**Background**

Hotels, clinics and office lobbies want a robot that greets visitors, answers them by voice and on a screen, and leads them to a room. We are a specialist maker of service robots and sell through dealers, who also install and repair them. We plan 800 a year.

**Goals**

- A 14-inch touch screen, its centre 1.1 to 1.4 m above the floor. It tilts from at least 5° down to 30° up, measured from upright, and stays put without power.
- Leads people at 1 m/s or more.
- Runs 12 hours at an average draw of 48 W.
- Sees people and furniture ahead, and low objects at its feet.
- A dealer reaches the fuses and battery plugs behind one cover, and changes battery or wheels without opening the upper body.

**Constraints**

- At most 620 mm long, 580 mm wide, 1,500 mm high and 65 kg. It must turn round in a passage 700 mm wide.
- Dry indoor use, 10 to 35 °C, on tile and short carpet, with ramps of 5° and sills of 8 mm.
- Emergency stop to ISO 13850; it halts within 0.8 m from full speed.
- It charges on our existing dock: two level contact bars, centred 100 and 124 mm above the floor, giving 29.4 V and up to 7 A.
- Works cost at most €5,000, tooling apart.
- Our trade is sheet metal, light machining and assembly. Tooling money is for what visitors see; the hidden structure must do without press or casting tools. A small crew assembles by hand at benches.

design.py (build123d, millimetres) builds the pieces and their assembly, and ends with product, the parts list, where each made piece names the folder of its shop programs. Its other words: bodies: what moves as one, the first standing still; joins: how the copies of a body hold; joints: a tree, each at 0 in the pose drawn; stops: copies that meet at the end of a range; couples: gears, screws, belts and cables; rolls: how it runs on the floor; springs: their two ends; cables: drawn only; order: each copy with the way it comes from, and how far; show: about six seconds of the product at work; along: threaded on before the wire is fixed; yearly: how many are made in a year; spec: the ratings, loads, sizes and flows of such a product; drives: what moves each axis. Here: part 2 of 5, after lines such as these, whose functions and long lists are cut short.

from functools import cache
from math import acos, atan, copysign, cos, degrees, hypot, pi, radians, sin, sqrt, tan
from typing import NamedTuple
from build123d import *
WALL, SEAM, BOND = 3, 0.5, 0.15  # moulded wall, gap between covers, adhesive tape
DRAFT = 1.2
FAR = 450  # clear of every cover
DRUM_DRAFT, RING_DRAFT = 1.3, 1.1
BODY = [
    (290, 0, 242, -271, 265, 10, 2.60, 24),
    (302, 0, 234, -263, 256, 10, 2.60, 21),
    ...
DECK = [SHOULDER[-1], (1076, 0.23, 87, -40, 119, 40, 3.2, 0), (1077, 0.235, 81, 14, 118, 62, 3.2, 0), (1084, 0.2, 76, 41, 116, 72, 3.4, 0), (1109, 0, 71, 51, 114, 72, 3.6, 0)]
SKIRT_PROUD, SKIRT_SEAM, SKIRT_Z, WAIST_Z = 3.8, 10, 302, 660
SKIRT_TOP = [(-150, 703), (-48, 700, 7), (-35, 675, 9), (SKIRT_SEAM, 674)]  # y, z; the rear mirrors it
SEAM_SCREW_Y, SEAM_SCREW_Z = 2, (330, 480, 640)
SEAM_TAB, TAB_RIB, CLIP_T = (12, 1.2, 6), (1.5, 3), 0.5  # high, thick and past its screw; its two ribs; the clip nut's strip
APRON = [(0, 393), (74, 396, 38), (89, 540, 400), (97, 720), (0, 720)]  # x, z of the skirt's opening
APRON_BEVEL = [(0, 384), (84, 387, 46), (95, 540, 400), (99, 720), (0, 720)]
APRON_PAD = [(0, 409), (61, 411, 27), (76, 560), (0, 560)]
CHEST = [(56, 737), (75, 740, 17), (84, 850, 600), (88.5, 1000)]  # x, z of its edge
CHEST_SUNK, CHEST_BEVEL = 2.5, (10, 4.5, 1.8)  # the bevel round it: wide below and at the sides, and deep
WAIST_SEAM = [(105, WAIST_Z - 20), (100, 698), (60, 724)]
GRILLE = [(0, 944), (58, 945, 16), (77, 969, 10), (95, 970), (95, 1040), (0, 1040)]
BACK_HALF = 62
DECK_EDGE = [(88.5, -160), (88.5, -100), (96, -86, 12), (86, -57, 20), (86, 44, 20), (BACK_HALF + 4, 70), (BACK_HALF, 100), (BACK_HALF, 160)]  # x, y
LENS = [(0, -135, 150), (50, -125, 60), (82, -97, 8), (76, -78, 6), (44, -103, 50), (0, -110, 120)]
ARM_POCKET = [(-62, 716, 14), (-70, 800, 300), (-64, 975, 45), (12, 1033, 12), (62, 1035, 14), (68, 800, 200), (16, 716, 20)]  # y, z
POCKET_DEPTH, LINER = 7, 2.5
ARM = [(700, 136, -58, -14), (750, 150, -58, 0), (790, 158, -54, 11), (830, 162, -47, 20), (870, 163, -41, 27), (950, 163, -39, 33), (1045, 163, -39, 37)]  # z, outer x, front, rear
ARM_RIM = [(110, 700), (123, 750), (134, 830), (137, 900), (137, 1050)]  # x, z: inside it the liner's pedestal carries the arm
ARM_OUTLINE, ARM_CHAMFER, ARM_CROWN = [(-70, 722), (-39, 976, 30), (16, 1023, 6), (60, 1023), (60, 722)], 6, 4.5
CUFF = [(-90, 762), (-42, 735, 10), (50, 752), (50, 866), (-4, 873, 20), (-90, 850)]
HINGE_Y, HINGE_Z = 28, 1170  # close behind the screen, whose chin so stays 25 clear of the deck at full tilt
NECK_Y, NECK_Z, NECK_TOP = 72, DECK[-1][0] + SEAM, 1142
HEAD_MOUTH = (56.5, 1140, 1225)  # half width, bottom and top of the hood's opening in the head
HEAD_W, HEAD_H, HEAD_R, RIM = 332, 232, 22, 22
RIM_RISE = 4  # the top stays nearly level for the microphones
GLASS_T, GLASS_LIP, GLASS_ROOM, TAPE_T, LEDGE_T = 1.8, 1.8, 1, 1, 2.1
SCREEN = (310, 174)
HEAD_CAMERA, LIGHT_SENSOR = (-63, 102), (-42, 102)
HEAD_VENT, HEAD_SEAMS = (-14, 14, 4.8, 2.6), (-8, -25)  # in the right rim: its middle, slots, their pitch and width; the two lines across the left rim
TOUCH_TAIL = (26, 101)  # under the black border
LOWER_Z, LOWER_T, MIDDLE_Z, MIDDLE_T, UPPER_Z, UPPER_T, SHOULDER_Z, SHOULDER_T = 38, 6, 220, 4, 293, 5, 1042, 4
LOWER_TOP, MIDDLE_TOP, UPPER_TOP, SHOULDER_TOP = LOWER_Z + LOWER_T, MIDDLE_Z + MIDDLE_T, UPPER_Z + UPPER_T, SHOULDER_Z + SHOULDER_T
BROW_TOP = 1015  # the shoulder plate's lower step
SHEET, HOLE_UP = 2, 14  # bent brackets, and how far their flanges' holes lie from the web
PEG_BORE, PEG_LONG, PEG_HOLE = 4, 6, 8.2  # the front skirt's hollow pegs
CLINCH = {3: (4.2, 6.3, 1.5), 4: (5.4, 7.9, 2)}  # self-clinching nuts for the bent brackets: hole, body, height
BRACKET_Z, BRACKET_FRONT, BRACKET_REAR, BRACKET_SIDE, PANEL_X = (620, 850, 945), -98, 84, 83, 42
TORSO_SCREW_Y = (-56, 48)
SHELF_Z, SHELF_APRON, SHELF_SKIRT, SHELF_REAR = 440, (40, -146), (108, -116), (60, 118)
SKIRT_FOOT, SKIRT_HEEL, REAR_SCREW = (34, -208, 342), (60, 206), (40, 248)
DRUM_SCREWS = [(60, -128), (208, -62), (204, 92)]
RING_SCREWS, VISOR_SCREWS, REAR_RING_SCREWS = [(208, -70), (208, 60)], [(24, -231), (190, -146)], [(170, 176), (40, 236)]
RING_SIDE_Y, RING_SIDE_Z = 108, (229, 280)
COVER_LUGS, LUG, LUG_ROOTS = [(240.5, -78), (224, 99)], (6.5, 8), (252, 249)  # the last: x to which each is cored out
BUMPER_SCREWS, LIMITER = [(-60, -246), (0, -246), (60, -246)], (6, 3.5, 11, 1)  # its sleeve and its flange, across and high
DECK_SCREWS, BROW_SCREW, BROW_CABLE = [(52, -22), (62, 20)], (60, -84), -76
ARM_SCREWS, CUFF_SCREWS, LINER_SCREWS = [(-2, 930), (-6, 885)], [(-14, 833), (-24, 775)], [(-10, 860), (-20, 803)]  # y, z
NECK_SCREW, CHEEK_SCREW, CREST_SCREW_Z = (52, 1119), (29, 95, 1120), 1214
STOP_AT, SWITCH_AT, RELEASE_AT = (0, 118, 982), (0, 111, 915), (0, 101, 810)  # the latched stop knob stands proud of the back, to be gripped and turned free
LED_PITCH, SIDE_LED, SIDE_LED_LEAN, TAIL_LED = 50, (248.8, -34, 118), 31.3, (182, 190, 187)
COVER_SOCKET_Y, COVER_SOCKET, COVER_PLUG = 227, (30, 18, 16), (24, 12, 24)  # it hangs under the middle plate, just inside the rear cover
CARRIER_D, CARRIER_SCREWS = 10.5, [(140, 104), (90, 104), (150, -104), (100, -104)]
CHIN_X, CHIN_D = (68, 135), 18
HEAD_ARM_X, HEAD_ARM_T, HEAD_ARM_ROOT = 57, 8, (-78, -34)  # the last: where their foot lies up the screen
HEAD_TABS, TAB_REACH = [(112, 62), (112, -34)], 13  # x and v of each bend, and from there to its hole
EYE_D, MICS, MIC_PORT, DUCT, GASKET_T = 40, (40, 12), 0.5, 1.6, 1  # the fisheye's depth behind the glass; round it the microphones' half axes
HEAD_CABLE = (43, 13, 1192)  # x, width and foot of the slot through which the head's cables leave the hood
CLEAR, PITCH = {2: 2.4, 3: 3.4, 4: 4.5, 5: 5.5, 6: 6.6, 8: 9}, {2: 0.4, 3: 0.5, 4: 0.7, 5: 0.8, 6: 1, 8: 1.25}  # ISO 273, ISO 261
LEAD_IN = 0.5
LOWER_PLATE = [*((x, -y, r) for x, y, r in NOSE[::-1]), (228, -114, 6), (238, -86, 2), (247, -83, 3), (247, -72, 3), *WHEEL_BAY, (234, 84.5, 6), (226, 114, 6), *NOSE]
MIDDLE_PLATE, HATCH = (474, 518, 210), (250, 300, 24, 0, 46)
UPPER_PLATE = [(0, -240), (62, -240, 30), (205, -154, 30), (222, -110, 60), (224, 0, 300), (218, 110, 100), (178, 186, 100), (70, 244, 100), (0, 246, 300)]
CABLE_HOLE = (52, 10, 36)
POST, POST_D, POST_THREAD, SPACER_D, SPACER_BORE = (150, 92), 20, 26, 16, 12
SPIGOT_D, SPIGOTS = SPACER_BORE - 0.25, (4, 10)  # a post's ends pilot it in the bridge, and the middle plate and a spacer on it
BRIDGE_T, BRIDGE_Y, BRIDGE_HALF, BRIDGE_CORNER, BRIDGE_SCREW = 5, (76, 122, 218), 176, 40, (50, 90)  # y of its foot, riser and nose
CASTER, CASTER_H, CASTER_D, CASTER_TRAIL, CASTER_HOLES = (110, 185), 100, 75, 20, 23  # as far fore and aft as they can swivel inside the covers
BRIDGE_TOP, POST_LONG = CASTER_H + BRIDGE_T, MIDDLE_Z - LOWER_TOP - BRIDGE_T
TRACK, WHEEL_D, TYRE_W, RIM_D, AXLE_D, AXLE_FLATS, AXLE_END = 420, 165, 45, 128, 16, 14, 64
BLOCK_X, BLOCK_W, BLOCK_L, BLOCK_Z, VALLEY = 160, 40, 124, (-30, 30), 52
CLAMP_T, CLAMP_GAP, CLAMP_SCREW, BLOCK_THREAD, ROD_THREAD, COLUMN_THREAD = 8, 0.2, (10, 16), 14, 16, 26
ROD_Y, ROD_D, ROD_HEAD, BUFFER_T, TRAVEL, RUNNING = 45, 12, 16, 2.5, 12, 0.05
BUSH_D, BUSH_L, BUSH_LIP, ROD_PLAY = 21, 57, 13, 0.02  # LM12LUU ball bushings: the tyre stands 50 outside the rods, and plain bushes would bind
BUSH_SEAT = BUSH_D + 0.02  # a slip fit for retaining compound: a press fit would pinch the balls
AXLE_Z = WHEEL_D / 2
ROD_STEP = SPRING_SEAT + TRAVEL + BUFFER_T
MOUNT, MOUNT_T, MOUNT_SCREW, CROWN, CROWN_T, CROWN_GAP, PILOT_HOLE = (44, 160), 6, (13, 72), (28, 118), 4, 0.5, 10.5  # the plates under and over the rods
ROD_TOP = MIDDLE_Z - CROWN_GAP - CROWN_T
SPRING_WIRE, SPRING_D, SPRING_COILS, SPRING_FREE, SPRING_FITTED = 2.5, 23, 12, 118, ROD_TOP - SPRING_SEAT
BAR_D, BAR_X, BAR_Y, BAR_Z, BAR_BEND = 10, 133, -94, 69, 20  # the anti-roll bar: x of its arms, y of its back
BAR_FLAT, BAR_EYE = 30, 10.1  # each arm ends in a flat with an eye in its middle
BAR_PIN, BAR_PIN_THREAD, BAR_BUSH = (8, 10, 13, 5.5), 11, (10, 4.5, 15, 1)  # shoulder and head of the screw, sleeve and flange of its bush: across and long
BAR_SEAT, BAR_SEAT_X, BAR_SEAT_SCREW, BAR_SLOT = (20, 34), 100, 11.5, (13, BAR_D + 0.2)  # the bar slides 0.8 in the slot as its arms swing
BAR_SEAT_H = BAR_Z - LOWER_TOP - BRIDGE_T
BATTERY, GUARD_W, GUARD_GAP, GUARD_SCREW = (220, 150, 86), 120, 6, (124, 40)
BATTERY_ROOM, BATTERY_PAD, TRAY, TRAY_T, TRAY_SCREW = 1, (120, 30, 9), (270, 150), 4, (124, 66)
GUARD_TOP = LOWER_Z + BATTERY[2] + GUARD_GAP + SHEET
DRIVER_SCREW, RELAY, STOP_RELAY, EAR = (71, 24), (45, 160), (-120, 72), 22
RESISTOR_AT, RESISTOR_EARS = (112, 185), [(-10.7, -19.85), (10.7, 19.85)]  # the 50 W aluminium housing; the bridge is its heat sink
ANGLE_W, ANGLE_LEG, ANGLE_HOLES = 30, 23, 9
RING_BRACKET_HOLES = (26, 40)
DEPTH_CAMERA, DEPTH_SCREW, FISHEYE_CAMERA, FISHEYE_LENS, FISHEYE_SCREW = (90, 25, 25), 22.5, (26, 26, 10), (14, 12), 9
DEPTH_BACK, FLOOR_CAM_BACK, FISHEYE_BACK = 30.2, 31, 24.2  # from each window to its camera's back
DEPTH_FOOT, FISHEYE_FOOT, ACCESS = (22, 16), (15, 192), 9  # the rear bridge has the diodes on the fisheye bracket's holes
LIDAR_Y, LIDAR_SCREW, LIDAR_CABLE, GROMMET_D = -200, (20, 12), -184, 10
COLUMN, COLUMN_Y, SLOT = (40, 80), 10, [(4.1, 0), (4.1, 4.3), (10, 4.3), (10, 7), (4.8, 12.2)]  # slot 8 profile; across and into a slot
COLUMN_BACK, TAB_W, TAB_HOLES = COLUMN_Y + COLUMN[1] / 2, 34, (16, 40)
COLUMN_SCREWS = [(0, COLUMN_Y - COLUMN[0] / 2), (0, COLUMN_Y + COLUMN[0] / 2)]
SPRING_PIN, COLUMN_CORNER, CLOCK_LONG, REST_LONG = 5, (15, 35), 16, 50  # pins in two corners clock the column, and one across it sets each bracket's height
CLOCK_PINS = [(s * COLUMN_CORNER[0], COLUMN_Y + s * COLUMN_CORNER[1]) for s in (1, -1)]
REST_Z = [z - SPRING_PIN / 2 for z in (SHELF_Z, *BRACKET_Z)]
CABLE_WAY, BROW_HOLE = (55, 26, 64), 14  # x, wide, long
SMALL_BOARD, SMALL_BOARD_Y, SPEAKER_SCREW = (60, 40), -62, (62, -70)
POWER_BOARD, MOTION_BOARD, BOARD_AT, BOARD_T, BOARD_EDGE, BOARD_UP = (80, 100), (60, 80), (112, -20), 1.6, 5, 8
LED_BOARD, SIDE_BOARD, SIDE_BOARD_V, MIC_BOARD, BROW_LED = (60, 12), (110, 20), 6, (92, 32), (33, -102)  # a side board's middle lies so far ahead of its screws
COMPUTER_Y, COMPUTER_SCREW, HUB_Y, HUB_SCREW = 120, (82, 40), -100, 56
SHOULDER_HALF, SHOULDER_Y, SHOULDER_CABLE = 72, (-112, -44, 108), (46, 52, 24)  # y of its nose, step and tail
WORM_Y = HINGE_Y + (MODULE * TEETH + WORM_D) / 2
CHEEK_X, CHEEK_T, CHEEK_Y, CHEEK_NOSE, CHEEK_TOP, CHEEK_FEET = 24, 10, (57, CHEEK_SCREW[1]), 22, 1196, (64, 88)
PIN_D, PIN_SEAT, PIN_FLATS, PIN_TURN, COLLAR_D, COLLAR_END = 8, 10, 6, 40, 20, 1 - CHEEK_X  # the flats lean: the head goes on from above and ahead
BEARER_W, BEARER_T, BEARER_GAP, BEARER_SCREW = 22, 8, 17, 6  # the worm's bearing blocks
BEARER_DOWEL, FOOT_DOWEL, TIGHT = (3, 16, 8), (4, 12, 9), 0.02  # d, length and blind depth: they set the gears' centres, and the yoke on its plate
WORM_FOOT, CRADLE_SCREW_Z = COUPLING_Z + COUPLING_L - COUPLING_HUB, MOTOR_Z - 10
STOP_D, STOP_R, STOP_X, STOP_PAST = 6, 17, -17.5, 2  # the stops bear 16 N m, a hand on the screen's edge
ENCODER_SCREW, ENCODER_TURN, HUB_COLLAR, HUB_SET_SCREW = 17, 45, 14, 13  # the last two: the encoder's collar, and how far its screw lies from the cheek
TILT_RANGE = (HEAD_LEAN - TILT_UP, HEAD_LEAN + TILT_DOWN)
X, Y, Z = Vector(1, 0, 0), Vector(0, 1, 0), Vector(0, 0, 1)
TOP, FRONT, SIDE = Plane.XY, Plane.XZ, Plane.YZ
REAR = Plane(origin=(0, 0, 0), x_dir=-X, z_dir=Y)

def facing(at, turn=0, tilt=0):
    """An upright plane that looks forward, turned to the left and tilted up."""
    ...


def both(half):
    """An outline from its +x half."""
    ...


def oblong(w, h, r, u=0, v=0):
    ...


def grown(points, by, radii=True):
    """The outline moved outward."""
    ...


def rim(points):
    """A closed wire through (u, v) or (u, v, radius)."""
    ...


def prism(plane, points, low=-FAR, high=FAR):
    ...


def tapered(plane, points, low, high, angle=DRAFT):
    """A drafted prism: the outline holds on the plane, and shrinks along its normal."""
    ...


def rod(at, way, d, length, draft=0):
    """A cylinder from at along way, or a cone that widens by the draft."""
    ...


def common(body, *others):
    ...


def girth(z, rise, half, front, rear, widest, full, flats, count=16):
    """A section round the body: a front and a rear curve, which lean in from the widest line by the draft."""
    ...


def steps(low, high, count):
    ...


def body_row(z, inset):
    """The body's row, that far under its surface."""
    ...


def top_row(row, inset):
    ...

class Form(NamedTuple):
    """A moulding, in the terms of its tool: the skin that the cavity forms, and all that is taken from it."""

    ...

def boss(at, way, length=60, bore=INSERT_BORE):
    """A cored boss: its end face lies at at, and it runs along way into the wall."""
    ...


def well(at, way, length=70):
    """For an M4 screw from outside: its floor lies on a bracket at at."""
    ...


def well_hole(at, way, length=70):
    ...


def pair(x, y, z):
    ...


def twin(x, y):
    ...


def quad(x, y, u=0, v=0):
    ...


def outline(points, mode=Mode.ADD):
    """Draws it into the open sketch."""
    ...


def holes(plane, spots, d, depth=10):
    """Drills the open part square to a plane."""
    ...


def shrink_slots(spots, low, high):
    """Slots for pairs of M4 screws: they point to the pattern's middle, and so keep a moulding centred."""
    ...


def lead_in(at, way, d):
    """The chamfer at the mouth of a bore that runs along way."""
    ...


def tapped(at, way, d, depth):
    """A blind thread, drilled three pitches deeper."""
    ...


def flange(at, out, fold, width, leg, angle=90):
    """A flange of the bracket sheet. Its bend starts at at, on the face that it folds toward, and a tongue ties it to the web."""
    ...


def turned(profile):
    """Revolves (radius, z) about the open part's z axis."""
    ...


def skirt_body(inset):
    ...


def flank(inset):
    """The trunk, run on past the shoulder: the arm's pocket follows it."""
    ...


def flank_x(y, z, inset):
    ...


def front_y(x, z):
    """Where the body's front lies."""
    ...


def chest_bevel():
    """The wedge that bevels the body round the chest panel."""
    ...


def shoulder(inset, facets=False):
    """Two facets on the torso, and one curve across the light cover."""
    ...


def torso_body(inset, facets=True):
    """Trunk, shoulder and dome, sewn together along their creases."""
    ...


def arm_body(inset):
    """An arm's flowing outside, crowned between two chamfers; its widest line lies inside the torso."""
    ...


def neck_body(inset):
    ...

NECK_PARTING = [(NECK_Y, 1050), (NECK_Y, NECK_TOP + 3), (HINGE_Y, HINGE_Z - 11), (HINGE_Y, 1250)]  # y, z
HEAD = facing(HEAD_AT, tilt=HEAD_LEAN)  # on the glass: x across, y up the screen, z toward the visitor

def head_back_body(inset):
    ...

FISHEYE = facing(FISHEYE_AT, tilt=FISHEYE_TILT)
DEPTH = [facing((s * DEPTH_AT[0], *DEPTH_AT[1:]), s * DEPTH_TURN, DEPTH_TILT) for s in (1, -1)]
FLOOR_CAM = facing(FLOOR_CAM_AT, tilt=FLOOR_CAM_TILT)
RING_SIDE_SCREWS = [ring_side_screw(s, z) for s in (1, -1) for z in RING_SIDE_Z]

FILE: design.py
# ---------------------------------------------------------------- skirt and apron
def skirt_rim(side):
    """All that lies past the rim of the front (-1) or the rear (1) skirt; its foot rises toward the seam by the draft."""
    line = [(-300, SKIRT_Z - 0.4), (SKIRT_SEAM - SEAM / 2, SKIRT_Z + 2.6), (SKIRT_SEAM - SEAM / 2, SKIRT_TOP[-1][1]), *SKIRT_TOP[-2::-1], (-300, 706), (-300, 800), (FAR, 800), (FAR, 250), (-300, 250)]
    return prism(SIDE, [(SKIRT_SEAM - side * (p[0] - SKIRT_SEAM), *p[1:]) for p in line])


def skirt_dimples():
    """The shallow step under each notch at the waist."""
    notch = both([(0, 655), (36, 655, 9), (46, 690), (0, 690)])
    step = prism(Plane(origin=(0, SKIRT_SEAM, 0), x_dir=Y, z_dir=X), notch, -300, 300).cut(skirt_body(1.2 - SKIRT_PROUD))
    return [(s, X * copysign(1, s.center().X)) for s in step.solids()]


SKIRT_PEGS = [*pair(*SKIRT_FOOT), *pair(*SHELF_SKIRT, SHELF_Z - HOLE_UP)]
SKIRT_WELLS = [*pair(*SKIRT_HEEL, UPPER_TOP + HOLE_UP), *pair(*SHELF_REAR, SHELF_Z + SHEET + HOLE_UP), *pair(PANEL_X, BRACKET_REAR, BRACKET_Z[0] + SHEET + HOLE_UP)]
APRON_BOSSES = [*pair(*SHELF_APRON, SHELF_Z - HOLE_UP), *pair(PANEL_X, BRACKET_FRONT, BRACKET_Z[0] - HOLE_UP)]


def seam_screw(side, z):
    """Where a screw meets the outside of the front skirt, and the way out."""
    def x(z):
        _, _, half, front, _, widest, full, _ = body_row(z, -SKIRT_PROUD)
        ahead = max(widest - SEAM_SCREW_Y, 0)
        return half * (1 - (ahead / (widest - front)) ** full) ** (1 / full) - ahead * tan(radians(DRAFT))
    return Vector(side * x(z), SEAM_SCREW_Y, z), Vector(side, 0, x(z - 0.5) - x(z + 0.5)).normalized()


SEAM_SCREWS = [seam_screw(s, z) for s in (1, -1) for z in SEAM_SCREW_Z]
TAB_UNDER = WALL + CLIP_T + 0.25  # from the skirt's outside to a tab
SEAM_TABS = [(at - way * TAB_UNDER, way) for at, way in SEAM_SCREWS]


def seam_tab(at, way):
    """A thin channel for a clip nut: it reaches from the rear skirt's wall to under the front skirt's."""
    (high, thick, past), (rib, deep) = SEAM_TAB, TAB_RIB
    plane = Plane(origin=at, x_dir=Y.cross(way), z_dir=-Y)
    channel = both([(0, 2), (high / 2, 2), (high / 2, -thick - deep), (high / 2 - rib, -thick - deep), (high / 2 - rib, -thick), (0, -thick)])
    return tapered(plane, channel, -110, past, 0.6).cut(tapered(plane, oblong(2 * high, 6, 0, 0, 3), SEAM_SCREW_Y - SKIRT_SEAM - SEAM / 2, 2 * past, -0.6))


@cache
def front_skirt_form():
    bevel = prism(FRONT, both(APRON_BEVEL), 40, 300).cut(skirt_body(1.4 - SKIRT_PROUD))
    return Form(
        skirt_body(-SKIRT_PROUD),
        [skirt_body(WALL - SKIRT_PROUD), skirt_rim(-1)],
        [boss(p + PEG_LONG * Y, -Y, 66, PEG_BORE) for p in SKIRT_PEGS],
        [tapered(FRONT.offset(150), both(APRON), -110, 150, -0.7), bevel],
        skirt_dimples(),
        SEAM_SCREWS,
    )


def make_front_skirt():
    with BuildPart() as skirt:
        add(front_skirt_form().shell())
        for opening in front_skirt_form().openings():
            add(opening, mode=Mode.SUBTRACT)
    return skirt.part


@cache
def rear_skirt_form():
    vents = [tapered(REAR.offset(180), oblong(4.4, 44, 1.5, x, 400), -25, 35, -1) for x in range(-45, 46, 10)]
    return Form(
        skirt_body(-SKIRT_PROUD),
        [skirt_body(WALL - SKIRT_PROUD), skirt_rim(1)],
        [*(well(p, Y) for p in SKIRT_WELLS), *(seam_tab(*tab) for tab in SEAM_TABS)],
        [*(well_hole(p, Y) for p in SKIRT_WELLS), *vents],
        skirt_dimples(),
        tabs=SEAM_TABS,
    )


def make_rear_skirt():
    with BuildPart() as skirt:
        add(rear_skirt_form().shell())
        add(rear_skirt_form().openings(), mode=Mode.SUBTRACT)
    return skirt.part


def moved_in(line, by=SEAM):
    return [(p[0] - by, *p[1:]) for p in line]


def apron_pad(inset):
    """The raised field, which dies away toward the waist."""
    crown = Solid.make_loft([girth(*body_row(z, inset - 5 + (z - 400) / 26)) for z in steps(385, 575, 6)])
    return common(crown, tapered(FRONT.offset(180), grown(both(APRON_PAD), -inset), -70, 30, 6))


@cache
def apron_form():
    lap = [(0, 385), (82, 388, 44), (97, 540, 400)]
    edge = both([*lap, *moved_in(WAIST_SEAM), (CHEST[0][0] - SEAM, CHEST[0][1] - SEAM), (0, CHEST[0][1] - SEAM)])
    return Form(common(skirt_body(0), tapered(FRONT.offset(60), edge, -40, 200, 0.7)).fuse(apron_pad(0)), [skirt_body(WALL).fuse(apron_pad(WALL))], [boss(p, -Y) for p in APRON_BOSSES], [chest_bevel()])


def make_apron():
    with BuildPart() as apron:
        add(apron_form().shell())
        add(apron_form().openings(), mode=Mode.SUBTRACT)
    return apron.part


# ---------------------------------------------------------------- torso
TORSO_WELLS = [Vector(BRACKET_SIDE, y, z - HOLE_UP) for z in BRACKET_Z[1:] for y in TORSO_SCREW_Y]
LINER_SEATS = [Vector(round(flank_x(y, z, POCKET_DEPTH + WALL)) - 2, y, z) for y, z in LINER_SCREWS]
CHEST_BOSSES = [p for z in BRACKET_Z[1:] for p in pair(PANEL_X, BRACKET_FRONT, z - HOLE_UP)]
BACK_WELLS = [p for z in BRACKET_Z[1:] for p in pair(PANEL_X, BRACKET_REAR, z + SHEET + HOLE_UP)]


def arm_pocket(more):
    return tapered(SIDE.offset(125), grown(ARM_POCKET, more), -50, 50, -4)


def under_crease(by):
    z, rise = BODY[-1][:2]
    return prism(SIDE, [(-200, 600), (200, 600), (200, z + by + 200 * rise), (-200, z + by - 200 * rise)])


@cache
def torso_form():
    front = prism(FRONT, [(-200, WAIST_SEAM[0][1]), *WAIST_SEAM, *CHEST, (-200, CHEST[-1][1])], 0, 200)
    top = prism(TOP, [(-200, -160), *DECK_EDGE, (-200, 160)], CHEST[-1][1], 1200)
    back = prism(TOP, [(-200, 0), (BACK_HALF, 0), (BACK_HALF, 160), (-200, 160)], WAIST_Z - 20, CHEST[-1][1])
    under = prism(FRONT, [(-200, 560), (200, 560), (200, WAIST_Z - 2), (-200, WAIST_Z + 5)], -200, 200)
    return Form(
        torso_body(0).cut(arm_pocket(0).cut(flank(POCKET_DEPTH))),
        [torso_body(WALL).cut(arm_pocket(WALL).cut(flank(POCKET_DEPTH + WALL))), front.fuse(top, back, under)],
        [*(well(p, X, 62) for p in TORSO_WELLS), *(well(p, X, 6) for p in LINER_SEATS)],
        [*(well_hole(p, X) for p in (*TORSO_WELLS, *LINER_SEATS)), chest_bevel()],
    )


@cache
def make_left_torso():
    with BuildPart() as torso:
        add(torso_form().shell())
        add(torso_form().openings(), mode=Mode.SUBTRACT)
    return torso.part


def make_right_torso():
    return mirror(make_left_torso(), SIDE)


def arm_solid(inset):
    """The chamfer runs on round the top of the arm."""
    edge, brow = grown(ARM_OUTLINE, -inset * 1.05), ARM[-1][1] - ARM_CROWN - ARM_CHAMFER - 0.4 * inset
    levels = [(brow - 75, 75 * tan(radians(9))), (brow, 0), (brow + 14, -14)]
    return common(arm_body(inset), Solid.make_loft([SIDE.offset(x) * rim(grown(edge, by, False)) for x, by in levels], True))


def inside_arm(more=0):
    return prism(FRONT, [(60, ARM_RIM[0][1]), *((x + more, z) for x, z in ARM_RIM), (60, ARM_RIM[-1][1])], -100, 100)


def pedestal_pad(y, z):
    """The flat on the liner's pedestal that a boss of the arm stands on."""
    (x0, z0), (x1, z1) = next(ends for ends in zip(ARM_RIM, ARM_RIM[1:]) if z <= ends[1][1])
    return Vector(round(x0 + (x1 - x0) * (z - z0) / (z1 - z0)) + 6, y, z)


ARM_PADS, CUFF_PADS = ([pedestal_pad(*spot) for spot in spots] for spots in (ARM_SCREWS, CUFF_SCREWS))


def arm_hollow(room):
    return [room, inside_arm(), flank(POCKET_DEPTH - LINER - BOND)]


@cache
def liner_form():
    pads = [*ARM_PADS, *CUFF_PADS]
    pedestal = lambda inset: common(arm_solid(2.8 + inset), inside_arm(4 - inset), prism(FRONT, [(50, 724 + inset), (200, 727 + inset), (200, 1100), (50, 1100)]))
    plate = common(flank(POCKET_DEPTH - LINER), prism(SIDE, grown(ARM_POCKET, -3), 60, 200))
    return Form(
        plate.fuse(pedestal(0).fuse(*(rod(p, -X, 13, 4, 3) for p in pads))),
        [flank(POCKET_DEPTH - BOND), pedestal(2.2).fuse(*(rod(p - LINER * X, -X, 8.4, 5, 3) for p in pads))],
        [boss(p + WALL * X, X, 26, 2.8) for p in LINER_SEATS],
        [*(rod(p, X, 7.6, 70, 1) for p in TORSO_WELLS), *(rod(p - 4 * X, X, 4, 5) for p in pads)],
    )


@cache
def make_left_arm_liner():
    with BuildPart() as liner:
        add(liner_form().shell())
        add(liner_form().openings(), mode=Mode.SUBTRACT)
    return liner.part


def make_right_arm_liner():
    return mirror(make_left_arm_liner(), SIDE)


@cache
def arm_form():
    return Form(arm_solid(0), arm_hollow(arm_solid(2.5)), [boss(p, X, 26, 2.8) for p in ARM_PADS], [rod(p + X, X, 8, 40, 1) for p in CUFF_PADS])


@cache
def make_left_arm():
    with BuildPart() as arm:
        add(arm_form().shell())
        add(arm_form().openings(), mode=Mode.SUBTRACT)
    return arm.part


def make_right_arm():
    return mirror(make_left_arm(), SIDE)


@cache
def cuff_form():
    return Form(common(arm_body(-2.6), prism(SIDE, CUFF, 90, 200)), arm_hollow(arm_body(-0.3)), [boss(p, X, 28, 2.8) for p in CUFF_PADS])


@cache
def make_left_forearm_cap():
    with BuildPart() as cap:
        add(cuff_form().shell())
        add(cuff_form().openings(), mode=Mode.SUBTRACT)
    return cap.part


def make_right_forearm_cap():
    return mirror(make_left_forearm_cap(), SIDE)


def chest_zone():
    edge = [(0, CHEST[0][1]), *moved_in(CHEST), (CHEST[-1][0] - SEAM, 1040), (0, 1040)]
    return common(tapered(FRONT.offset(88), both(edge), -48, 112, 0.7), under_crease(-0.3))


@cache
def chest_form():
    seat = prism(FRONT, grown(both(GRILLE), 0.3), 40, 200).cut(flank(CHEST_SUNK + 1.5))
    mouths = [prism(FRONT, oblong(50, 40, 10, x, 974), 40, 200) for x in (29, -29)]
    return Form(common(flank(CHEST_SUNK), chest_zone()), [flank(CHEST_SUNK + WALL)], [boss(p, -Y) for p in CHEST_BOSSES], [seat, *mouths])


def make_chest_panel():
    with BuildPart() as panel:
        add(chest_form().shell())
        for opening in chest_form().openings():
            add(opening, mode=Mode.SUBTRACT)
    return panel.part


@cache
def grille_form():
    fields = [(0, 36, 952), *((s * x, wide, foot) for s in (1, -1) for x, wide, foot in ((37.5, 33, 952), (69.5, 25, 976)))]  # x, wide, lowest slot
    slots = [tapered(FRONT.offset(-front_y(x, z)), oblong(wide, 1.5, 0, x, z), -22, 12, -0.7) for x, wide, foot in fields for z in range(foot, 1001, 4)]
    return Form(common(flank(CHEST_SUNK - 1), common(chest_zone(), prism(FRONT, both(GRILLE), 30, 210))), [flank(CHEST_SUNK + 1.5 - BOND)], windows=slots)


def make_grille():
    with BuildPart() as grille:
        add(grille_form().shell())
        add(grille_form().openings(), mode=Mode.SUBTRACT)
    return grille.part


@cache
def back_form():
    """The back is."""
    strip = prism(FRONT, oblong(2 * (BACK_HALF - SEAM), 500, 0, 0, WAIST_Z + 250), -200, -NECK_Y - 10)
    buttons = [(Vector(STOP_AT), 44, 22.3), (Vector(SWITCH_AT), 26, 19.2), (Vector(RELEASE_AT), 33, 22.3)]
    return Form(
        common(torso_body(0), strip),
        [torso_body(WALL)],
        [*(well(p, Y) for p in BACK_WELLS), *(rod(at - WALL * Y, Y, seat + 2 * WALL, 20, 3) for at, seat, _ in buttons)],
        [*(well_hole(p, Y) for p in BACK_WELLS), *(rod(at, Y, seat, 20, 3).fuse(rod(at - 4 * Y, Y, hole, 6)) for at, seat, hole in buttons)],
    )


def make_back_panel():
    with BuildPart() as panel:
        add(back_form().shell())
        add(back_form().openings(), mode=Mode.SUBTRACT)
    return panel.part


def deck_plan(inset):
    return Solid.extrude(Face(girth(990, 0, *top_row(DECK[0], inset)[2:])), 140 * Z)


def across_top(front, rear):
    return prism(TOP, oblong(300, rear - front, 0, 0, (front + rear) / 2), 990, 1125)


def deck_strip(front, rear, level):
    """The room between the torso's halves, with its seam at that level and draft above."""
    edge = both([(0, DECK_EDGE[0][1]), *moved_in(DECK_EDGE), (0, DECK_EDGE[-1][1])])
    return common(tapered(TOP.offset(level), edge, 995 - level, 1120 - level, 0.7), across_top(front, rear))


DECK_BOSSES = [p for x, y in DECK_SCREWS for p in pair(x, y, SHOULDER_TOP)]
BROW_BOSSES = pair(*BROW_SCREW, BROW_TOP)
DECK_SPLIT = -58  # the light cover ends here


@cache
def deck_form():
    zone = deck_strip(-150, NECK_Y + 9.5, 1070).cut(across_top(-155, DECK_SPLIT).cut(deck_plan(2)))
    return Form(common(torso_body(0), zone), [torso_body(WALL)], [boss(p, Z, 45) for p in DECK_BOSSES])


def make_deck():
    with BuildPart() as deck:
        add(deck_form().shell())
        add(deck_form().openings(), mode=Mode.SUBTRACT)
    return deck.part


@cache
def light_cover_form():
    zone = deck_strip(-155, DECK_SPLIT - 0.3, 1030).cut(deck_plan(1.7))
    seat = prism(TOP, grown(both(LENS), 0.2), 1000, 1100).cut(shoulder(1.4))
    return Form(
        common(torso_body(0, False), zone),
        [torso_body(WALL, False), under_crease(0.2)],
        [boss(p, Z, 50) for p in BROW_BOSSES],
        [seat, prism(TOP, grown(both(LENS), -3.5), 1000, 1100)],
    )


def make_light_cover():
    with BuildPart() as cover:
        add(light_cover_form().shell())
        for opening in light_cover_form().openings():
            add(opening, mode=Mode.SUBTRACT)
    return cover.part


@cache
def lens_form():
    return Form(common(shoulder(0), prism(TOP, both(LENS), 1000, 1100)), [shoulder(1.4 - BOND)])


def make_light_lens():
    with BuildPart() as lens:
        add(lens_form().shell())
    return lens.part


# ---------------------------------------------------------------- neck and head covers
NECK_SCREWS = [*pair(NECK_SCREW[0], NECK_Y, NECK_SCREW[1]), Vector(0, HINGE_Y, CREST_SCREW_Z)]
CHEEK_WELLS = pair(*CHEEK_SCREW)


def neck_rim(side):
    """All that lies past the rim of the front (-1) or the rear (1) neck cover."""
    parting = [(y + 0.2 * side, z) for y, z in ((NECK_Y, NECK_Z + 0.6), *NECK_PARTING[1:])]
    far, past = NECK_Y + 110 * side, NECK_Y - 130 * side
    return prism(SIDE, [(far, 1050), (far, NECK_Z - 0.9), *parting, (past, 1250), (past, 1050)]).fuse(rod((-100, HINGE_Y, HINGE_Z), X, 11, 200))


@cache
def neck_front_form():
    x, wide, foot = HEAD_CABLE
    slot = tapered(FRONT.offset(-HINGE_Y), oblong(wide, 60, 4, x, foot + 30), -2, 70, -0.7)  # open at the rim: the cables are laid in with their plugs
    return Form(neck_body(0), [neck_body(2.5), neck_rim(-1)], [boss(p, -Y, 30) for p in NECK_SCREWS], [slot])


def make_neck_front():
    with BuildPart() as neck:
        add(neck_front_form().shell())
        add(neck_front_form().openings(), mode=Mode.SUBTRACT)
    return neck.part


@cache
def neck_rear_form():
    wells = [*NECK_SCREWS, *CHEEK_WELLS]
    return Form(neck_body(0), [neck_body(2.5), neck_rim(1)], [well(p, Y, 55) for p in wells], [well_hole(p, Y, 55) for p in wells])


def make_neck_rear():
    with BuildPart() as neck:
        add(neck_rear_form().shell())
        add(neck_rear_form().openings(), mode=Mode.SUBTRACT)
    return neck.part


def head_rim(depth, inset):
    rise, draft = RIM_RISE * depth / RIM, depth * tan(radians(DRAFT))
    return TOP.offset(-depth) * rim(oblong(HEAD_W + 2 * (draft - inset), HEAD_H + rise + draft - 2 * inset, HEAD_R - inset, 0, (rise - draft) / 2))


SCREEN_WINDOW, BEZEL_HOLES = oblong(SCREEN[0] + 1, SCREEN[1] + 1, 1), [(HEAD_CAMERA, 10), (LIGHT_SENSOR, 3.5)]
TAIL_SLOT = oblong(32, 4, 1.5, *TOUCH_TAIL)  # the touch layer's flat cable goes in through it, above the display
CARRIER_SPOTS = [p for x, v in CARRIER_SCREWS for p in pair(x, v, -CARRIER_D)]
CHIN_V = -HEAD_H / 2 + 2.5 - (CARRIER_D + 2 * SHEET) * tan(radians(DRAFT))  # inside of the frame's lower rim
CHIN_FLOOR = 1.4  # left of that rim under each screw
CHIN_SEATS = [Vector(s * x, CHIN_V - CHIN_FLOOR, -CHIN_D) for x in CHIN_X for s in (1, -1)]


@cache
def head_frame_form():
    """In the head's own axes."""
    seat = GLASS_T + TAPE_T
    side = lambda s, v: Plane(origin=(s * (HEAD_W / 2 - 0.6), v, -13), x_dir=Y, z_dir=-s * X)
    port = lambda s, v, wide: tapered(side(s, v), oblong(wide, 5, 2), -60, 0, 1)
    middle, count, pitch, slot = HEAD_VENT
    slots = [tapered(side(-1, middle + (k - (count - 1) / 2) * pitch), oblong(slot, 4, 1), -1, 2.5, 1) for k in range(count)]
    ports = [(port(-1, middle, count * pitch + 1).fuse(*slots), -X), (port(1, 44, 12), X), (port(1, 68, 5), X)]
    return Form(
        Solid.make_loft([head_rim(0, 0.8), head_rim(0.8, 0), head_rim(RIM + 2, 0)], True),
        [Solid.make_loft([head_rim(seat + LEDGE_T, 2.5), head_rim(RIM + 3, 2.5)], True), prism(TOP, oblong(400, 300, 0), -80, -RIM)],
        [boss(p, Z, 7, 1.75) for p in CARRIER_SPOTS],
        [
            prism(TOP, oblong(HEAD_W - 2 * GLASS_LIP, HEAD_H - 2 * GLASS_LIP, HEAD_R - GLASS_LIP), -seat, 1),
            *(prism(TOP, opening, -6, 0) for opening in (SCREEN_WINDOW, TAIL_SLOT)),
            *(rod((*at, -6), Z, d, 6) for at, d in BEZEL_HOLES),
            *(tapered(TOP, oblong(4, 1.4, 0, HEAD_W / 2 + 1.6, v), -RIM - 1, 1, -0.7) for v in HEAD_SEAMS),
        ],
        [*((rod(p + 2.4 * Y, -Y, 3.4, 4).fuse(rod(p, -Y, 6.2, 60)), -Y) for p in CHIN_SEATS), *ports],
    )


def make_head_frame():
    with BuildPart() as frame:
        add(head_frame_form().shell())
        for opening in head_frame_form().openings():
            add(opening, mode=Mode.SUBTRACT)
    return frame.part


def on_head(x, v, depth):
    return HEAD.from_local_coords((x, v, -depth))


HEAD_WELLS = [on_head(s * x, v, CARRIER_D + 2 * SHEET) - SHEET * Y - TAB_REACH * Z for x, v in HEAD_TABS for s in (1, -1)]
ROOF = Plane(origin=on_head(0, HEAD_H / 2 + RIM_RISE * EYE_D / RIM, EYE_D), x_dir=X, z_dir=HEAD.y_dir * RIM + HEAD.z_dir * RIM_RISE)  # the head's top, at the fisheye
ROOF_T = 2.5 * cos(atan(RIM_RISE / RIM))
MIC_SPOTS = [(MICS[0] * cos(radians(a)), MICS[1] * sin(radians(a))) for a in range(0, 360, 60)]
EYE_HOLE = FISHEYE_LENS[0] + 1

@cache
def head_back_form():
    half, low, high = HEAD_MOUTH
    arms, notch = HEAD_ARM_X + HEAD_ARM_T + 1.5, 17
    mouth = both([(0, low), (half, low, 2), (half, HINGE_Z - notch, 1), (arms, HINGE_Z - notch, 2), (arms, HINGE_Z + notch, 2), (half, HINGE_Z + notch, 1), (half, high + 1, 2), (0, high)])
    ports = [(ROOF.from_local_coords((*spot, -ROOF_T / 2)), d) for spot, d in (((0, 0), EYE_HOLE), *((spot, DUCT) for spot in MIC_SPOTS))]
    return Form(
        head_back_body(0).fuse(*(rod(p - Y, Y, 16, 16) for p in HEAD_WELLS)),
        [head_back_body(2.5), prism(HEAD, oblong(600, 500, 0), -RIM - 0.3, 200)],
        [well(p, Y) for p in HEAD_WELLS],
        [*(well_hole(p, Y) for p in HEAD_WELLS), tapered(REAR.offset(HINGE_Y), mouth, -45, 50, -0.7)],
        [(rod(at - 4 * Z, Z, d, 70), Z) for at, d in ports],
    )


def make_head_back():
    with BuildPart() as back:
        add(head_back_form().shell())
        add(head_back_form().openings(), mode=Mode.SUBTRACT)
    return back.part


# ---------------------------------------------------------------- frame and running gear
def foot_holes(places):
    """Where the screws of these angles enter a plate."""
    return [tuple((place * Pos(*spot)).position)[:2] for place in places for spot in twin(ANGLE_HOLES, -HOLE_UP)]


def camera_foot(plane, back, floor):
    """The place of a camera's bracket: on the floor under the camera's back, square to its window."""
    at = plane.origin - plane.z_dir * back
    return Plane(origin=(at.X, at.Y, floor), x_dir=plane.x_dir, z_dir=Z).location


LOWER_ANGLES = [Pos(x, y, LOWER_TOP) for x, y in twin(*REAR_SCREW)]
MIDDLE_ANGLES = [Pos(x, y, MIDDLE_Z) * Rot(0, 180, 0) for x, y in twin(*REAR_SCREW)]
UPPER_ANGLES, SKIRT_FEET = [Pos(x, y, UPPER_TOP) for x, y in twin(*SKIRT_HEEL)], twin(SKIRT_FOOT[0], SKIRT_FOOT[1] + HOLE_UP)
RING_BRACKETS = [Plane(origin=(*tuple(at - way * (WALL + 0.3))[:2], UPPER_Z), x_dir=Z.cross(way), z_dir=-Z).location for at, way in RING_SIDE_SCREWS[1::2]]
DEPTH_BRACKETS = [camera_foot(p, DEPTH_BACK, MIDDLE_TOP) for p in DEPTH]
FLOOR_CAM_BRACKET, FISHEYE_BRACKET = camera_foot(FLOOR_CAM, FLOOR_CAM_BACK, MIDDLE_TOP), camera_foot(FISHEYE, FISHEYE_BACK, BRIDGE_TOP)
DEPTH_FEET = [tuple((place * Pos(*spot)).position)[:2] for place in DEPTH_BRACKETS for spot in twin(*DEPTH_FOOT)]
RING_FEET = [tuple((place * Pos(0, -y)).position)[:2] for place in RING_BRACKETS for y in RING_BRACKET_HOLES]
CASTER_SCREWS = [spot for x, y in twin(*CASTER) for spot in quad(CASTER_HOLES, CASTER_HOLES, x, y)]
RELAY_SCREWS = quad(RELAY[0], EAR, 0, RELAY[1])
RESISTOR_SCREWS = [(RESISTOR_AT[0] + u, RESISTOR_AT[1] + v) for u, v in RESISTOR_EARS]
BAR_SEAT_SCREWS = quad(BAR_SEAT_X, BAR_SEAT_SCREW, 0, BAR_Y)
COVER_SOCKET_SCREWS = [(0, COVER_SOCKET_Y + v) for v in (EAR, -EAR)]
LIDAR_SCREWS = quad(*LIDAR_SCREW, 0, LIDAR_Y)


def board_holes(size, u=0, v=0):
    return quad(size[0] / 2 - BOARD_EDGE, size[1] / 2 - BOARD_EDGE, u, v)


def paired(spots):
    return [spot for x, y in spots for spot in twin(x, y)]


BASE_BOARD_SCREWS = [*board_holes(POWER_BOARD, -BOARD_AT[0], BOARD_AT[1]), *board_holes(MOTION_BOARD, *BOARD_AT)]
UNIT_SCREWS = [*quad(*COMPUTER_SCREW, 0, COMPUTER_Y), *twin(HUB_SCREW, HUB_Y), *((STOP_RELAY[0], STOP_RELAY[1] + v) for v in (EAR, -EAR))]
BROW_LED_SCREWS = [spot for x, y in twin(*BROW_LED) for spot in ((x - LED_PITCH / 2, y), (x + LED_PITCH / 2, y))]
FOOT_DOWELS = twin(CHEEK_X + CHEEK_T / 2, sum(CHEEK_FEET) / 2)


def make_lower_plate():
    with BuildPart() as plate:
        with BuildSketch():
            outline(both(LOWER_PLATE))
            outline(grown(oblong(*BATTERY[:2], 5), BATTERY_ROOM), Mode.SUBTRACT)
        extrude(amount=LOWER_T)
        holes(TOP, quad(*POST), CLEAR[8])
        holes(TOP, paired(COVER_LUGS), CLEAR[3])
        holes(TOP, [*quad(*BRIDGE_SCREW), *quad(*TRAY_SCREW), *paired(quad(*MOUNT_SCREW, BLOCK_X))], 6)
        holes(TOP, [*quad(*GUARD_SCREW), *BAR_SEAT_SCREWS, *BUMPER_SCREWS, *foot_holes(LOWER_ANGLES)], 4)
    return plate.part


def make_caster_bridge():
    """Steps up from the lower plate and carries two casters."""
    (foot, riser, nose), t, top = BRIDGE_Y, BRIDGE_T, BRIDGE_TOP - LOWER_TOP
    with BuildPart() as bridge:
        with BuildSketch(SIDE):
            outline([(foot, 0), (riser, 0, 2 * t), (riser, top - t, t), (nose, top - t), (nose, top), (riser - t, top, 2 * t), (riser - t, t, t), (foot, t)])
        extrude(amount=BRIDGE_HALF, both=True)
        fillet(bridge.edges().filter_by(Axis.Z).group_by(Axis.Y)[-1], BRIDGE_CORNER)
        holes(TOP, twin(*POST), SPACER_BORE)
        holes(TOP, [(x, -y) for x, y in BAR_SEAT_SCREWS], CLEAR[4])
        holes(TOP, twin(*BRIDGE_SCREW), CLEAR[6])
        holes(TOP.offset(top), CASTER_SCREWS, 5)
        holes(TOP.offset(top), [*RELAY_SCREWS, *twin(*FISHEYE_FOOT)], 4)
        holes(TOP.offset(top), RESISTOR_SCREWS, 3)
    return bridge.part


def make_post():
    (foot, head), long, r, spigot = SPIGOTS, POST_LONG, POST_D / 2, SPIGOT_D / 2
    end = lambda z, out, by: [(r, z - out * LEAD_IN), (r - LEAD_IN, z), (spigot, z), (spigot, z + out * (by - LEAD_IN)), (spigot - LEAD_IN, z + out * by), (0, z + out * by)]
    with BuildPart() as post:
        turned([*end(0, -1, foot)[::-1], *end(long, 1, head)])
        add([tapped((0, 0, -foot), Z, 8, POST_THREAD), tapped((0, 0, long + head), -Z, 8, POST_THREAD)], mode=Mode.SUBTRACT)
    return post.part


def make_deck_spacer():
    with BuildPart() as spacer:
        with BuildSketch():
            Circle(SPACER_D / 2)
            Circle(SPACER_BORE / 2, mode=Mode.SUBTRACT)
        extrude(amount=UPPER_Z - MIDDLE_TOP)
    return spacer.part


def make_guide_rod():
    """The wheel block slides on its thin part; the thick one guides the spring."""
    long, step, r, head = ROD_TOP - LOWER_Z, ROD_STEP - LOWER_Z, (ROD_D - ROD_PLAY) / 2, ROD_HEAD / 2
    with BuildPart() as guide:
        turned([(0, 0), (r - 0.5, 0), (r, 0.5), (r, step), (head, step), (head, long - 0.5), (head - 0.5, long), (0, long)])
        add([tapped((0, 0, 0), Z, 6, ROD_THREAD), tapped((0, 0, long), -Z, 6, ROD_THREAD)], mode=Mode.SUBTRACT)
    return guide.part


ROD_SPOTS = [(0, ROD_Y), (0, -ROD_Y)]


def bolted_plate(size, thick, screws):
    with BuildPart() as plate:
        with BuildSketch():
            RectangleRounded(*size, 4)
        extrude(amount=thick)
        holes(TOP, screws, CLEAR[6])
    return plate.part


def make_wheel_mount():
    """Carries the rods, and is bolted under the lower plate: wheel, rods and springs come out as one."""
    return bolted_plate(MOUNT, MOUNT_T, [*ROD_SPOTS, *quad(*MOUNT_SCREW)])


def make_spring_crown():
    """Ties the rods' heads and holds the springs; its screws' heads are pilots in the middle plate."""
    return bolted_plate(CROWN, CROWN_T, ROD_SPOTS)


def make_battery_tray():
    """The battery goes in from below, and stands on it."""
    return bolted_plate(TRAY, TRAY_T, quad(*TRAY_SCREW))


VALLEY_Z = AXLE_FLATS / 2 - CLAMP_GAP


def make_wheel_block():
    """Holds the motor's axle by its flats, and runs on two rods; its ball bushings are bonded in from below, against a lip."""
    low, high = BLOCK_Z
    with BuildPart() as block:
        with BuildSketch(TOP.offset(low)):
            RectangleRounded(BLOCK_W, BLOCK_L, 6)
        extrude(amount=high - low)
        with BuildSketch(SIDE):
            outline(oblong(VALLEY, high, 0, 0, VALLEY_Z + high / 2))
            outline(oblong(AXLE_D + 0.1, high, 0, 0, (high - AXLE_FLATS) / 2))
        extrude(amount=BLOCK_W, both=True, mode=Mode.SUBTRACT)
        holes(TOP, ROD_SPOTS, BUSH_LIP, high - low)
        holes(TOP.offset(low), ROD_SPOTS, BUSH_SEAT, BUSH_L)
        add([lead_in((0, y, z), way, d) for y in (ROD_Y, -ROD_Y) for z, way, d in ((low, Z, BUSH_SEAT), (high, -Z, BUSH_LIP))], mode=Mode.SUBTRACT)
        add([tapped((x, y, VALLEY_Z), -Z, 6, BLOCK_THREAD) for x, y in quad(*CLAMP_SCREW)], mode=Mode.SUBTRACT)
        add(tapped((-BLOCK_W / 2, 0, BAR_Z - AXLE_Z), X, 6, BLOCK_THREAD), mode=Mode.SUBTRACT)
    return block.part


def make_axle_clamp():
    return bolted_plate((BLOCK_W, VALLEY - 1), CLAMP_T, quad(*CLAMP_SCREW))


def sleeve(outer, bore, long):
    with BuildPart() as tube:
        with BuildSketch():
            Circle(outer / 2)
            Circle(bore / 2, mode=Mode.SUBTRACT)
        extrude(amount=long)
    return tube.part


def make_spring():
    return sleeve(SPRING_D, SPRING_D - 2 * SPRING_WIRE, SPRING_FITTED)


BAR_THICK, BAR_WIDE, BAR_NECK = 0.4 * BAR_D, 1.96 * BAR_D, 1.2 * BAR_D  # its flats as they are pressed, and their run-out


def make_anti_roll_bar():
    """A torsion spring from one wheel block to the other: the wheels rise and fall together, and the body can't roll on them."""
    r, root = BAR_D / 2, -BAR_FLAT / 2 - BAR_NECK
    with BuildPart() as bar:
        with BuildLine():
            FilletPolyline((BAR_X, root), (BAR_X, BAR_Y), (-BAR_X, BAR_Y), (-BAR_X, root), radius=BAR_BEND)
        with BuildSketch(FRONT.offset(-root)), Locations((BAR_X, 0)):
            Circle(r)
        sweep()
        for side in (1, -1):
            flat = oblong(BAR_THICK, BAR_WIDE, 0, side * (BAR_X + r - BAR_THICK / 2))
            with BuildSketch(FRONT.offset(-root)), Locations((side * BAR_X, 0)):
                Circle(r)
            with BuildSketch(FRONT.offset(BAR_FLAT / 2)):
                outline(flat)
            loft()
            add(prism(FRONT, flat, -BAR_FLAT / 2, BAR_FLAT / 2))
        holes(SIDE, [(0, 0)], BAR_EYE, BAR_X + r)
    return bar.part


def make_bar_bearing():
    """Half a bearing of the anti-roll bar; its joint face lies at z = 0."""
    with BuildPart() as half:
        with BuildSketch():
            RectangleRounded(*BAR_SEAT, 2)
        extrude(amount=-BAR_SEAT_H)
        with BuildSketch(SIDE):
            Rectangle(*BAR_SLOT)
        extrude(amount=BAR_SEAT[0], both=True, mode=Mode.SUBTRACT)
        holes(TOP, [(0, BAR_SEAT_SCREW), (0, -BAR_SEAT_SCREW)], CLEAR[4], BAR_SEAT_H)
    return half.part


def make_battery_guard():
    """A hat over the battery, which carries the wheels' driver. The anti-roll bar's screws go in through its sides."""
    t, side, top, toe = SHEET, BATTERY[0] / 2 + BATTERY_ROOM, GUARD_TOP - LOWER_TOP, GUARD_SCREW[0] + 9
    with BuildPart() as guard:
        with BuildSketch(FRONT):
            outline(both([(0, top), (side + t, top, 2 * t), (side + t, t, t), (toe, t), (toe, 0), (side, 0, 2 * t), (side, top - t, t), (0, top - t)]))
        extrude(amount=GUARD_W / 2, both=True)
        holes(SIDE, [(0, BAR_Z - LOWER_TOP - 2)], BAR_PIN[2] + 9, toe)
        holes(TOP, quad(*GUARD_SCREW), CLEAR[4])
        holes(TOP.offset(top), quad(*DRIVER_SCREW), CLINCH[4][0])
    return guard.part


def make_middle_plate():
    """The ceiling of the lidar slot."""
    with BuildPart() as plate:
        with BuildSketch():
            outline(oblong(*MIDDLE_PLATE))
            outline(oblong(*HATCH), Mode.SUBTRACT)
        extrude(amount=MIDDLE_T)
        holes(TOP, quad(*POST), SPACER_BORE)
        holes(TOP, quad(BLOCK_X, ROD_Y), PILOT_HOLE)
        add(shrink_slots(DRUM_SCREWS, 0, MIDDLE_T), mode=Mode.SUBTRACT)
        holes(TOP, LIDAR_SCREWS, CLEAR[3])
        holes(TOP, [(0, LIDAR_CABLE)], GROMMET_D)
        holes(TOP, [*DEPTH_FEET, *foot_holes(MIDDLE_ANGLES), *COVER_SOCKET_SCREWS], 4)
    return plate.part


def make_upper_plate():
    """A driver reaches the lidar's and the depth brackets' screws through it."""
    with BuildPart() as plate:
        with BuildSketch():
            outline(both(UPPER_PLATE))
            for x in (150, -150):
                outline(oblong(44, 56, 10, x, 146), Mode.SUBTRACT)
            outline(oblong(170, 44, 12, 0, -160), Mode.SUBTRACT)
            outline(oblong(2 * LIDAR_SCREW[0] + ACCESS, 50, ACCESS / 2, 0, LIDAR_Y - LIDAR_SCREW[1] - ACCESS / 2 + 25), Mode.SUBTRACT)
        extrude(amount=UPPER_T)
        holes(TOP, [*quad(*POST), *COLUMN_SCREWS], CLEAR[8])
        holes(TOP, CLOCK_PINS, SPRING_PIN + 0.2)
        holes(TOP, DEPTH_FEET, ACCESS)
        holes(TOP, twin(*CABLE_HOLE[:2]), CABLE_HOLE[2])
        holes(TOP, [*paired([*RING_SCREWS, *VISOR_SCREWS, *REAR_RING_SCREWS]), *foot_holes(UPPER_ANGLES), *SKIRT_FEET, *RING_FEET, *UNIT_SCREWS], 4)
        holes(TOP, BASE_BOARD_SCREWS, 3)
    return plate.part


def bent_angle(wide, high, feet, spots, d):
    t = SHEET
    with BuildPart() as angle:
        with BuildSketch(SIDE):
            outline([(0, 0, 2 * t), (0, high), (-t, high), (-t, t, t), (-ANGLE_LEG, t), (-ANGLE_LEG, 0)])
        extrude(amount=wide / 2, both=True)
        holes(TOP, twin(feet, -HOLE_UP), CLEAR[4], 3)
        holes(FRONT, spots, d, 3)
    return angle.part


def make_angle():
    """Holds a rear cover to a plate."""
    return bent_angle(ANGLE_W, ANGLE_LEG, ANGLE_HOLES, [(0, HOLE_UP)], CLINCH[4][0])


def make_skirt_angle():
    """The pegs at the front skirt's foot slide into it."""
    x, high = SKIRT_FOOT[0], SKIRT_FOOT[2] - UPPER_TOP
    blank = bent_angle(2 * x + 20, high + 9, x, twin(x, high), PEG_HOLE)
    with BuildPart() as angle:
        add(blank)
        add(prism(TOP, oblong(2 * LIDAR_SCREW[0] + ACCESS, 16, 2, 0, -ANGLE_LEG), 0, SHEET), mode=Mode.SUBTRACT)
    return angle.part


def make_ring_bracket():
    """Hangs under the upper plate, and takes the two screws at the end of the sensor ring."""
    wide, foot = 16, RING_BRACKET_HOLES[1] + 8
    with BuildPart() as bracket:
        with BuildSketch():
            outline(oblong(wide, foot - 2 * SHEET, 0, 0, -foot / 2 - SHEET))
        extrude(amount=SHEET)
        add(flange((0, -2 * SHEET, SHEET), Y, Z, wide, UPPER_Z - RING_SIDE_Z[0] + 1.5, 90 - RING_DRAFT))
        holes(TOP, [(0, -y) for y in RING_BRACKET_HOLES], CLEAR[4], 3)
        for at, way in RING_SIDE_SCREWS[:2]:
            holes(Plane(RING_BRACKETS[0].inverse() * Plane(origin=at, z_dir=way).location), [(0, 0)], CLINCH[3][0], 7)
    return bracket.part


def camera_bracket(plane, back, floor, wide, screw, feet, foot_hole, cable=None):
    """A foot, and a leg that leans as the camera's window does."""
    tilt, high = atan(plane.z_dir.Z / hypot(plane.z_dir.X, plane.z_dir.Y)), (plane.origin - plane.z_dir * back).Z - floor
    bend = (2 * SHEET + (2 * SHEET - high) * sin(tilt)) / cos(tilt)
    heel = feet[0][1] + 12
    with BuildPart() as bracket:
        with BuildSketch():
            outline([(-wide / 2, bend), (wide / 2, bend), (wide / 2, heel, 3), (-wide / 2, heel, 3)])
        extrude(amount=SHEET)
        add(flange((0, bend, SHEET), -Y, Z, wide, (high - 2 * SHEET) * cos(tilt) - bend * sin(tilt) + 10, 90 + degrees(tilt)))
        holes(TOP, feet, foot_hole, 3)
        holes(facing((0, 0, high), tilt=degrees(tilt)), twin(screw, 0), CLEAR[3], 3)
        if cable:
            holes(TOP, [(0, cable)], GROMMET_D, 3)
    return bracket.part


def make_depth_bracket():
    return camera_bracket(DEPTH[0], DEPTH_BACK, MIDDLE_TOP, 60, DEPTH_SCREW, twin(*DEPTH_FOOT), CLEAR[4])


def make_floor_camera_bracket():
    y = FLOOR_CAM_BRACKET.position.Y
    return camera_bracket(FLOOR_CAM, FLOOR_CAM_BACK, MIDDLE_TOP, 60, DEPTH_SCREW, twin(LIDAR_SCREW[0], LIDAR_Y + LIDAR_SCREW[1] - y), CLEAR[3], LIDAR_CABLE - y)


def make_fisheye_bracket():
    return camera_bracket(FISHEYE, FISHEYE_BACK, BRIDGE_TOP, 44, FISHEYE_SCREW, twin(FISHEYE_FOOT[0], -FISHEYE_FOOT[1] - FISHEYE_BRACKET.position.Y), CLEAR[4])


def column_section():
    """The outline with its six slots, and the closed hollows."""
    w, h = COLUMN[0] / 2, COLUMN[1] / 2
    slot = [*((-u, v) for u, v in SLOT), *SLOT[::-1]]
    half = [*((u, v - h) for u, v in slot), (w, -h, 3), *((w - v, y + u) for y in (-w, w) for u, v in slot), (w, h, 3)]
    return [*half, *((-p[0], -p[1], *p[2:]) for p in half)], [oblong(34, 14, 2), *(oblong(SPRING_PIN, SPRING_PIN, SPRING_PIN / 2, *at) for at in quad(*COLUMN_CORNER))]


def make_column():
    long, (edge, hollows) = SHOULDER_Z - UPPER_TOP, column_section()
    cores = [(x, y - COLUMN_Y) for x, y in COLUMN_SCREWS]
    with BuildPart() as column:
        with BuildSketch():
            outline(edge)
            for hollow in hollows:
                outline(hollow, Mode.SUBTRACT)
        extrude(amount=long)
        holes(TOP, cores, 6.8, long)
        holes(TOP, cores, 8, COLUMN_THREAD)
        holes(TOP.offset(long), cores, 8, COLUMN_THREAD)
        holes(SIDE, [(0, z - UPPER_TOP) for z in REST_Z], SPRING_PIN, COLUMN[0])
    return column.part


def column_tab():
    """Opens the open part for the column and the cables, and bends a tab up behind the column."""
    front, rear = COLUMN_Y - COLUMN[1] / 2 - 0.3, COLUMN_BACK + 3 * SHEET
    add(prism(TOP, oblong(COLUMN[0] + 0.6, rear - front, 1, 0, (front + rear) / 2), 0, SHEET), mode=Mode.SUBTRACT)
    add([prism(TOP, oblong(*CABLE_WAY[1:], 10, x, y), 0, SHEET) for x, y in twin(CABLE_WAY[0], 0)], mode=Mode.SUBTRACT)
    add(flange((0, COLUMN_BACK + 2 * SHEET, SHEET), -Y, Z, TAB_W, TAB_HOLES[1] + 6))
    holes(FRONT.offset(-COLUMN_BACK), [(0, z) for z in TAB_HOLES], CLEAR[6], 3)


def cover_flange(face, way, fold, wide, spots, d):
    """A flange on the open part whose outside lies at face, with holes so far along it."""
    root = Vector(*face, SHEET if fold.Z > 0 else 0)
    add(flange(root - way * 2 * SHEET, way, fold, wide, HOLE_UP + 5))
    holes(Plane(origin=root + fold * HOLE_UP, x_dir=X if way.Y else Y, z_dir=way), [(u, 0) for u in spots], d, 3)


def make_shell_bracket():
    """Sits on the column, and takes the torso's screws and a board or the speakers."""
    front, side, rear = BRACKET_FRONT + 2.5 * SHEET, BRACKET_SIDE - 2.5 * SHEET, BRACKET_REAR - 2.5 * SHEET
    middle = sum(TORSO_SCREW_Y) / 2
    with BuildPart() as bracket:
        with BuildSketch():
            outline(both([(0, front), (PANEL_X + 12, front), (side, middle - 74, 4), (side, middle + 62), (PANEL_X + 16, rear), (0, rear)]))
        extrude(amount=SHEET)
        column_tab()
        cover_flange((0, BRACKET_FRONT), -Y, -Z, 2 * PANEL_X + 24, (PANEL_X, -PANEL_X), CLEAR[4])
        for s in (1, -1):
            cover_flange((s * BRACKET_SIDE, middle), s * X, -Z, 124, [y - middle for y in TORSO_SCREW_Y], CLINCH[4][0])
            cover_flange((s * PANEL_X, BRACKET_REAR), Y, Z, 32, [0], CLINCH[4][0])
        holes(TOP, board_holes(SMALL_BOARD, 0, SMALL_BOARD_Y), CLINCH[3][0], 3)
        holes(TOP, twin(*SPEAKER_SCREW), CLINCH[4][0], 3)
    return bracket.part


def make_shelf():
    """Takes the screws and pegs of apron and skirts, and has room for add-on devices."""
    (apron, nose), (skirt, cheek), (heel, rear), back = SHELF_APRON, SHELF_SKIRT, SHELF_REAR, 2.5 * SHEET
    with BuildPart() as shelf:
        with BuildSketch():
            edge = [(0, nose + back), (apron + 14, nose + back), (apron + 22, cheek + 12, 4), (skirt - 16, cheek + 12, 2), (skirt - 12, cheek + back), (skirt + 12, cheek + back), (132, -60, 20), (132, 50, 20), (heel + 14, rear - back), (0, rear - back)]
            outline(both(edge))
        extrude(amount=SHEET)
        column_tab()
        cover_flange((0, nose), -Y, -Z, 2 * apron + 28, (apron, -apron), CLEAR[4])
        for s in (1, -1):
            cover_flange((s * skirt, cheek), -Y, -Z, 24, [0], PEG_HOLE)
            cover_flange((s * heel, rear), Y, Z, 28, [0], CLINCH[4][0])
        holes(TOP, quad(37.5, 25, 0, -85), CLEAR[4], 3)
    return shelf.part


def make_shoulder_plate():
    """Carries neck and deck; its nose steps down under the light."""
    (nose, step, tail), t, low = SHOULDER_Y, SHOULDER_T, BROW_TOP - SHOULDER_Z
    with BuildPart() as plate:
        with BuildSketch(SIDE):
            outline([(tail, 0), (tail, t), (step, t, 2 * t), (step, low, t), (nose, low), (nose, low - t), (step + t, low - t, 2 * t), (step + t, 0, t)])
        extrude(amount=SHOULDER_HALF, both=True)
        upright = plate.edges().filter_by(Axis.Z).group_by(Axis.Y)
        fillet(upright[0] + upright[-1], 10)
        holes(TOP, COLUMN_SCREWS, CLEAR[8])
        holes(TOP, CLOCK_PINS, SPRING_PIN + 0.2)
        holes(TOP, twin(*SHOULDER_CABLE[:2]), SHOULDER_CABLE[2])
        holes(TOP, paired((CHEEK_X + CHEEK_T / 2, y) for y in CHEEK_FEET), CLEAR[5])
        holes(TOP, FOOT_DOWELS, FOOT_DOWEL[0] + 0.15)
        holes(TOP, paired(DECK_SCREWS), CLEAR[4])
        holes(TOP.offset(low), twin(*BROW_SCREW), CLEAR[4])
        holes(TOP.offset(low), [(0, BROW_CABLE)], BROW_HOLE)
        holes(TOP.offset(low), BROW_LED_SCREWS, 2)
    return plate.part


# ---------------------------------------------------------------- head tilt
def polar(r, angle):
    return r * cos(radians(angle)), r * sin(radians(angle))


STOP_TURN = STOP_PAST + 90 - degrees(acos(STOP_D / STOP_R))  # the finger meets a pin of its own size
STOP_SPOTS = [polar(STOP_R, PIN_TURN + a) for a in (TILT_RANGE[0] - STOP_TURN, TILT_RANGE[1] + STOP_TURN)]
ENCODER_SPOTS = [polar(ENCODER_SCREW, ENCODER_TURN + a) for a in (90, -90)]
STOP_BORE = STOP_D - TIGHT  # a press fit for m6 dowels
BEARER_Z = BEARER_GAP + BEARER_T / 2
CHEEK_HOLES = [(WORM_Y - HINGE_Y + s * BEARER_SCREW, z) for z in (BEARER_Z, -BEARER_Z, CRADLE_SCREW_Z - HINGE_Z) for s in (1, -1)]
